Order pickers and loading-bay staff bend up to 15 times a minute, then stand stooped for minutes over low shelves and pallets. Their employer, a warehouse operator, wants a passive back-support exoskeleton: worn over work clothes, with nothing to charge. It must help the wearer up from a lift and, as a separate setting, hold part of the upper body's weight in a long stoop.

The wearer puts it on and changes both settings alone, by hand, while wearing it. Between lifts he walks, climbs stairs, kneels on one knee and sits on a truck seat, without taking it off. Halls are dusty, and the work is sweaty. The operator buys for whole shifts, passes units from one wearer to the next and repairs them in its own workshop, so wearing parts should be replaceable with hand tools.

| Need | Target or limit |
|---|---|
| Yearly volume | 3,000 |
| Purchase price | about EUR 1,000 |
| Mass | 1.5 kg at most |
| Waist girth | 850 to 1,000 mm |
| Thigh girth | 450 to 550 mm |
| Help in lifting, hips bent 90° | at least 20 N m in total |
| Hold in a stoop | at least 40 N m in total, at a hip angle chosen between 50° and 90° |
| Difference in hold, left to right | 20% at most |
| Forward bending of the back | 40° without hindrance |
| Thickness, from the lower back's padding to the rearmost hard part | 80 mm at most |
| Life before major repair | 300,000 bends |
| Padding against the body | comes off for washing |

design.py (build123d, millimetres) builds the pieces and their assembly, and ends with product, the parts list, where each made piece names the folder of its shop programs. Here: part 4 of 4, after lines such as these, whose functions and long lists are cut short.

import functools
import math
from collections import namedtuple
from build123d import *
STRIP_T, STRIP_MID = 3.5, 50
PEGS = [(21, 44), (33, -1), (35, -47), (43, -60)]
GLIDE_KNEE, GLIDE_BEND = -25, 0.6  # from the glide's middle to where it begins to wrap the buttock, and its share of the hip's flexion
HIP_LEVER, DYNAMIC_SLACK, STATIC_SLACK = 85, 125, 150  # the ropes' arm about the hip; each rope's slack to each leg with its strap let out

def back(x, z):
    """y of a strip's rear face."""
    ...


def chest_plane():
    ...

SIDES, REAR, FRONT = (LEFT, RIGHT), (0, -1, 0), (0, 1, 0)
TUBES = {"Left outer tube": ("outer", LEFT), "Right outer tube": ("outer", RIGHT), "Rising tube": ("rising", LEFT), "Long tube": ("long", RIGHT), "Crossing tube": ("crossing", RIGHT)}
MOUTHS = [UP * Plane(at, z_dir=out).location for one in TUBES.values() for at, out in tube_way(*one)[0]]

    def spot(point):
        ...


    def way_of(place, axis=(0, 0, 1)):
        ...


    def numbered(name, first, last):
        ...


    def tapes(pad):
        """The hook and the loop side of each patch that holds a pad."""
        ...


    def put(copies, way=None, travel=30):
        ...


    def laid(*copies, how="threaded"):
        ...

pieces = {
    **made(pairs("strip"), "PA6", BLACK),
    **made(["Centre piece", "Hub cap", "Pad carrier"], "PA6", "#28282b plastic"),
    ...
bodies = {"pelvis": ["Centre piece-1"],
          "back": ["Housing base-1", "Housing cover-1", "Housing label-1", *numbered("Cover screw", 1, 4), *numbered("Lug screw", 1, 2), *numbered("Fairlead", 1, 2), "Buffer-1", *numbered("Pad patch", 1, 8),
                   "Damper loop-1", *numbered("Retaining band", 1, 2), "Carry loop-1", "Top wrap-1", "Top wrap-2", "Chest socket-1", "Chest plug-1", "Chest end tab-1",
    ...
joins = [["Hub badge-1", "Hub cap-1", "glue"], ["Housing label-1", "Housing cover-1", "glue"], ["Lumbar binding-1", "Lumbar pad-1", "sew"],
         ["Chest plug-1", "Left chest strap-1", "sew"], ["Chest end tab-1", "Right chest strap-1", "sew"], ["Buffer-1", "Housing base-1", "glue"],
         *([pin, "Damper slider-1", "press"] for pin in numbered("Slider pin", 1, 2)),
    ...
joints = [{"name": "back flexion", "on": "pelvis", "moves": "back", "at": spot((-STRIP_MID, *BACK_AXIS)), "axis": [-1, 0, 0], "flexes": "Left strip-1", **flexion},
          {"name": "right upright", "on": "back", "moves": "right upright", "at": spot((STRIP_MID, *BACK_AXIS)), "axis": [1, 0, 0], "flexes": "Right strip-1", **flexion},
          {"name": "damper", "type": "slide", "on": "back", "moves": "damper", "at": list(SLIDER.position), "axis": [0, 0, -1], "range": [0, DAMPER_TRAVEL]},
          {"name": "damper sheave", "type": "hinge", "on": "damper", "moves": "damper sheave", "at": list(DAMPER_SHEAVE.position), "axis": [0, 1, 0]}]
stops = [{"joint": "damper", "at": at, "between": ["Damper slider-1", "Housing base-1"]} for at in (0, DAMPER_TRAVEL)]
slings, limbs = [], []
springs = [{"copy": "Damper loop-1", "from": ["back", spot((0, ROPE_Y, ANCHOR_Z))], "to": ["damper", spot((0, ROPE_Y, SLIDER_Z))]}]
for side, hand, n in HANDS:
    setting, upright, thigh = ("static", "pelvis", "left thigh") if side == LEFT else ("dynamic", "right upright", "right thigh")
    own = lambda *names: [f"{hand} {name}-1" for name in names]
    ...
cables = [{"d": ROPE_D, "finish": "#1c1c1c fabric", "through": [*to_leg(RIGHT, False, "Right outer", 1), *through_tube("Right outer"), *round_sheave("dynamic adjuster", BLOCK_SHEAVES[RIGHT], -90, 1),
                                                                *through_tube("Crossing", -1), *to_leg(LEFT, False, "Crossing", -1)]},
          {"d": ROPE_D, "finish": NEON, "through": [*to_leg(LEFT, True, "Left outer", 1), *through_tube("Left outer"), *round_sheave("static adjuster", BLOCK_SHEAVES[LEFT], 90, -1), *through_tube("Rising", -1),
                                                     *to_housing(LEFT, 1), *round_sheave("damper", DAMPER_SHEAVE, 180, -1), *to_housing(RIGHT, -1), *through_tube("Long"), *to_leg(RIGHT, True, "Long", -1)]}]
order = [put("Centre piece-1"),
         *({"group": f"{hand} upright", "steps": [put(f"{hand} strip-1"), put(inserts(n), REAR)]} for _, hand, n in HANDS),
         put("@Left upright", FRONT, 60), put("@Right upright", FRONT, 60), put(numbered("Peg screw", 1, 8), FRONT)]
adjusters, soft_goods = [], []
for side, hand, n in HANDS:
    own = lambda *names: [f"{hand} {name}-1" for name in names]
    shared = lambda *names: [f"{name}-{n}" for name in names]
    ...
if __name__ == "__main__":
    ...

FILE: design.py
    # The strips' ferrules are set first, the lower ones through their windows, and the tubes are sprung into them.
    order += [put([f"Ferrule-{k}" for k in (1, 3, 8, 9)], FRONT), put(["Ferrule-5", "Ferrule-7"], REAR), *laid(*(f"{name}-1" for name in TUBES)),
              *(put(f"Ferrule-{k}", way_of(MOUTHS[k - 1]), 10) for k in (2, 4, 6, 10)),
              put([*numbered("Guide plate", 1, 2), *numbered("Tube clamp", 1, 4)], REAR), put([*numbered("Guide screw", 1, 2), *numbered("Post screw", 1, 12)], REAR),
              put("Pad carrier-1", FRONT), put("Hub cap-1", REAR), put(numbered("Hub screw", 1, 3), REAR), put("Hub badge-1", REAR), *adjusters,
              {"group": "slider", "steps": [put("Damper slider-1"), put(numbered("Slider pin", 1, 2), REAR), put(["Sheave-3", "Damper loop-1"], REAR), put("Damper lid-1", REAR), put("Slider screw-1", FRONT), put("Slider screw-2", REAR)]},
              {"group": "housing", "steps": [put("Housing base-1"), put(["Buffer-1", *numbered("Fairlead", 1, 2)], REAR), put("@slider", REAR)]},
              put("@housing", REAR), put(numbered("Lug screw", 1, 2), FRONT), *laid(*numbered("Retaining band", 1, 2)),
              put("Housing cover-1", REAR), put(numbered("Cover screw", 1, 4), FRONT), put("Housing label-1", REAR), *soft_goods,
              put(["Buckle socket-3", "Buckle plug-3"], FRONT), put(["Chest socket-1", "Chest plug-1"], chest_plane().z_dir), *laid("Chest end tab-1", "Carry loop-1", "Top wrap-1", "Top wrap-2"),
              {"group": "lumbar", "steps": [put("Lumbar pad-1"), *laid("Lumbar binding-1")]}, put(*tapes("Lumbar pad-1"), FRONT), put("@lumbar", FRONT)]

    DYNAMIC_SET, STATIC_SET = 100, 75

    def pose(left, right, flexion=0, rope=0):
        """The damper takes what the thighs draw beyond the static rope's slack."""
        drawn = HIP_LEVER * math.radians(left + right) / 2 + STATIC_SET - STATIC_SLACK
        glides = {f"{hand} glide {layer}": max(hip, 0) * GLIDE_BEND for hand, hip in (("left", left), ("right", right)) for layer in ("pad", "strip")}
        return {"left hip": left, "right hip": right, "back flexion": flexion, "damper": max(round(drawn), 0), "dynamic freewheel": rope, "static freewheel": rope, "damper sheave": rope, **glides}

    product = {
        "name": "BionicBack passive back-support exoskeleton", "yearly": 3000, "stands": False, "drives": [],
        "pieces": pieces, "bodies": bodies, "joins": joins, "joints": joints, "stops": stops, "bends": [["Buffer-1", half] for half in ("Damper slider-1", "Damper lid-1")],
        "slings": slings, "limbs": limbs, "springs": springs, "cables": cables, "order": order,
        "loops": [{"between": ["pelvis", "right upright"], "at": spot((x, back(x, z) + STRIP_T / 2, z)), "axis": [0, 1, 0]} for x, z in PEGS[1:2]],
        "show": [{"move": {"dynamic cam": 35, "static cam": 35}, "seconds": 0.3}, {"move": {"dynamic setting": DYNAMIC_SET, "static setting": STATIC_SET}, "seconds": 0.5}, {"move": {"dynamic cam": 0, "static cam": 0}, "seconds": 0.3},
                 {"move": pose(30, -12, rope=300), "seconds": 0.6}, {"move": pose(-12, 30, rope=-300), "seconds": 0.8},
                 {"move": pose(75, 75, flexion=40), "seconds": 1.9}, {"move": pose(0, 0), "seconds": 1.6}],
        # The dynamic rope pulls with up to 200 N, at 120 degrees. The static one pulls with 260 N in its rated hold, and 450 N at the damper's end, to which friction adds on the way to its adjuster.
        "spec": {"grams": 1180, "loads": [{"joint": "dynamic setting", "newtons": 400}, {"joint": "static setting", "newtons": 1070}, {"joint": "damper", "newtons": 900}]},
    }
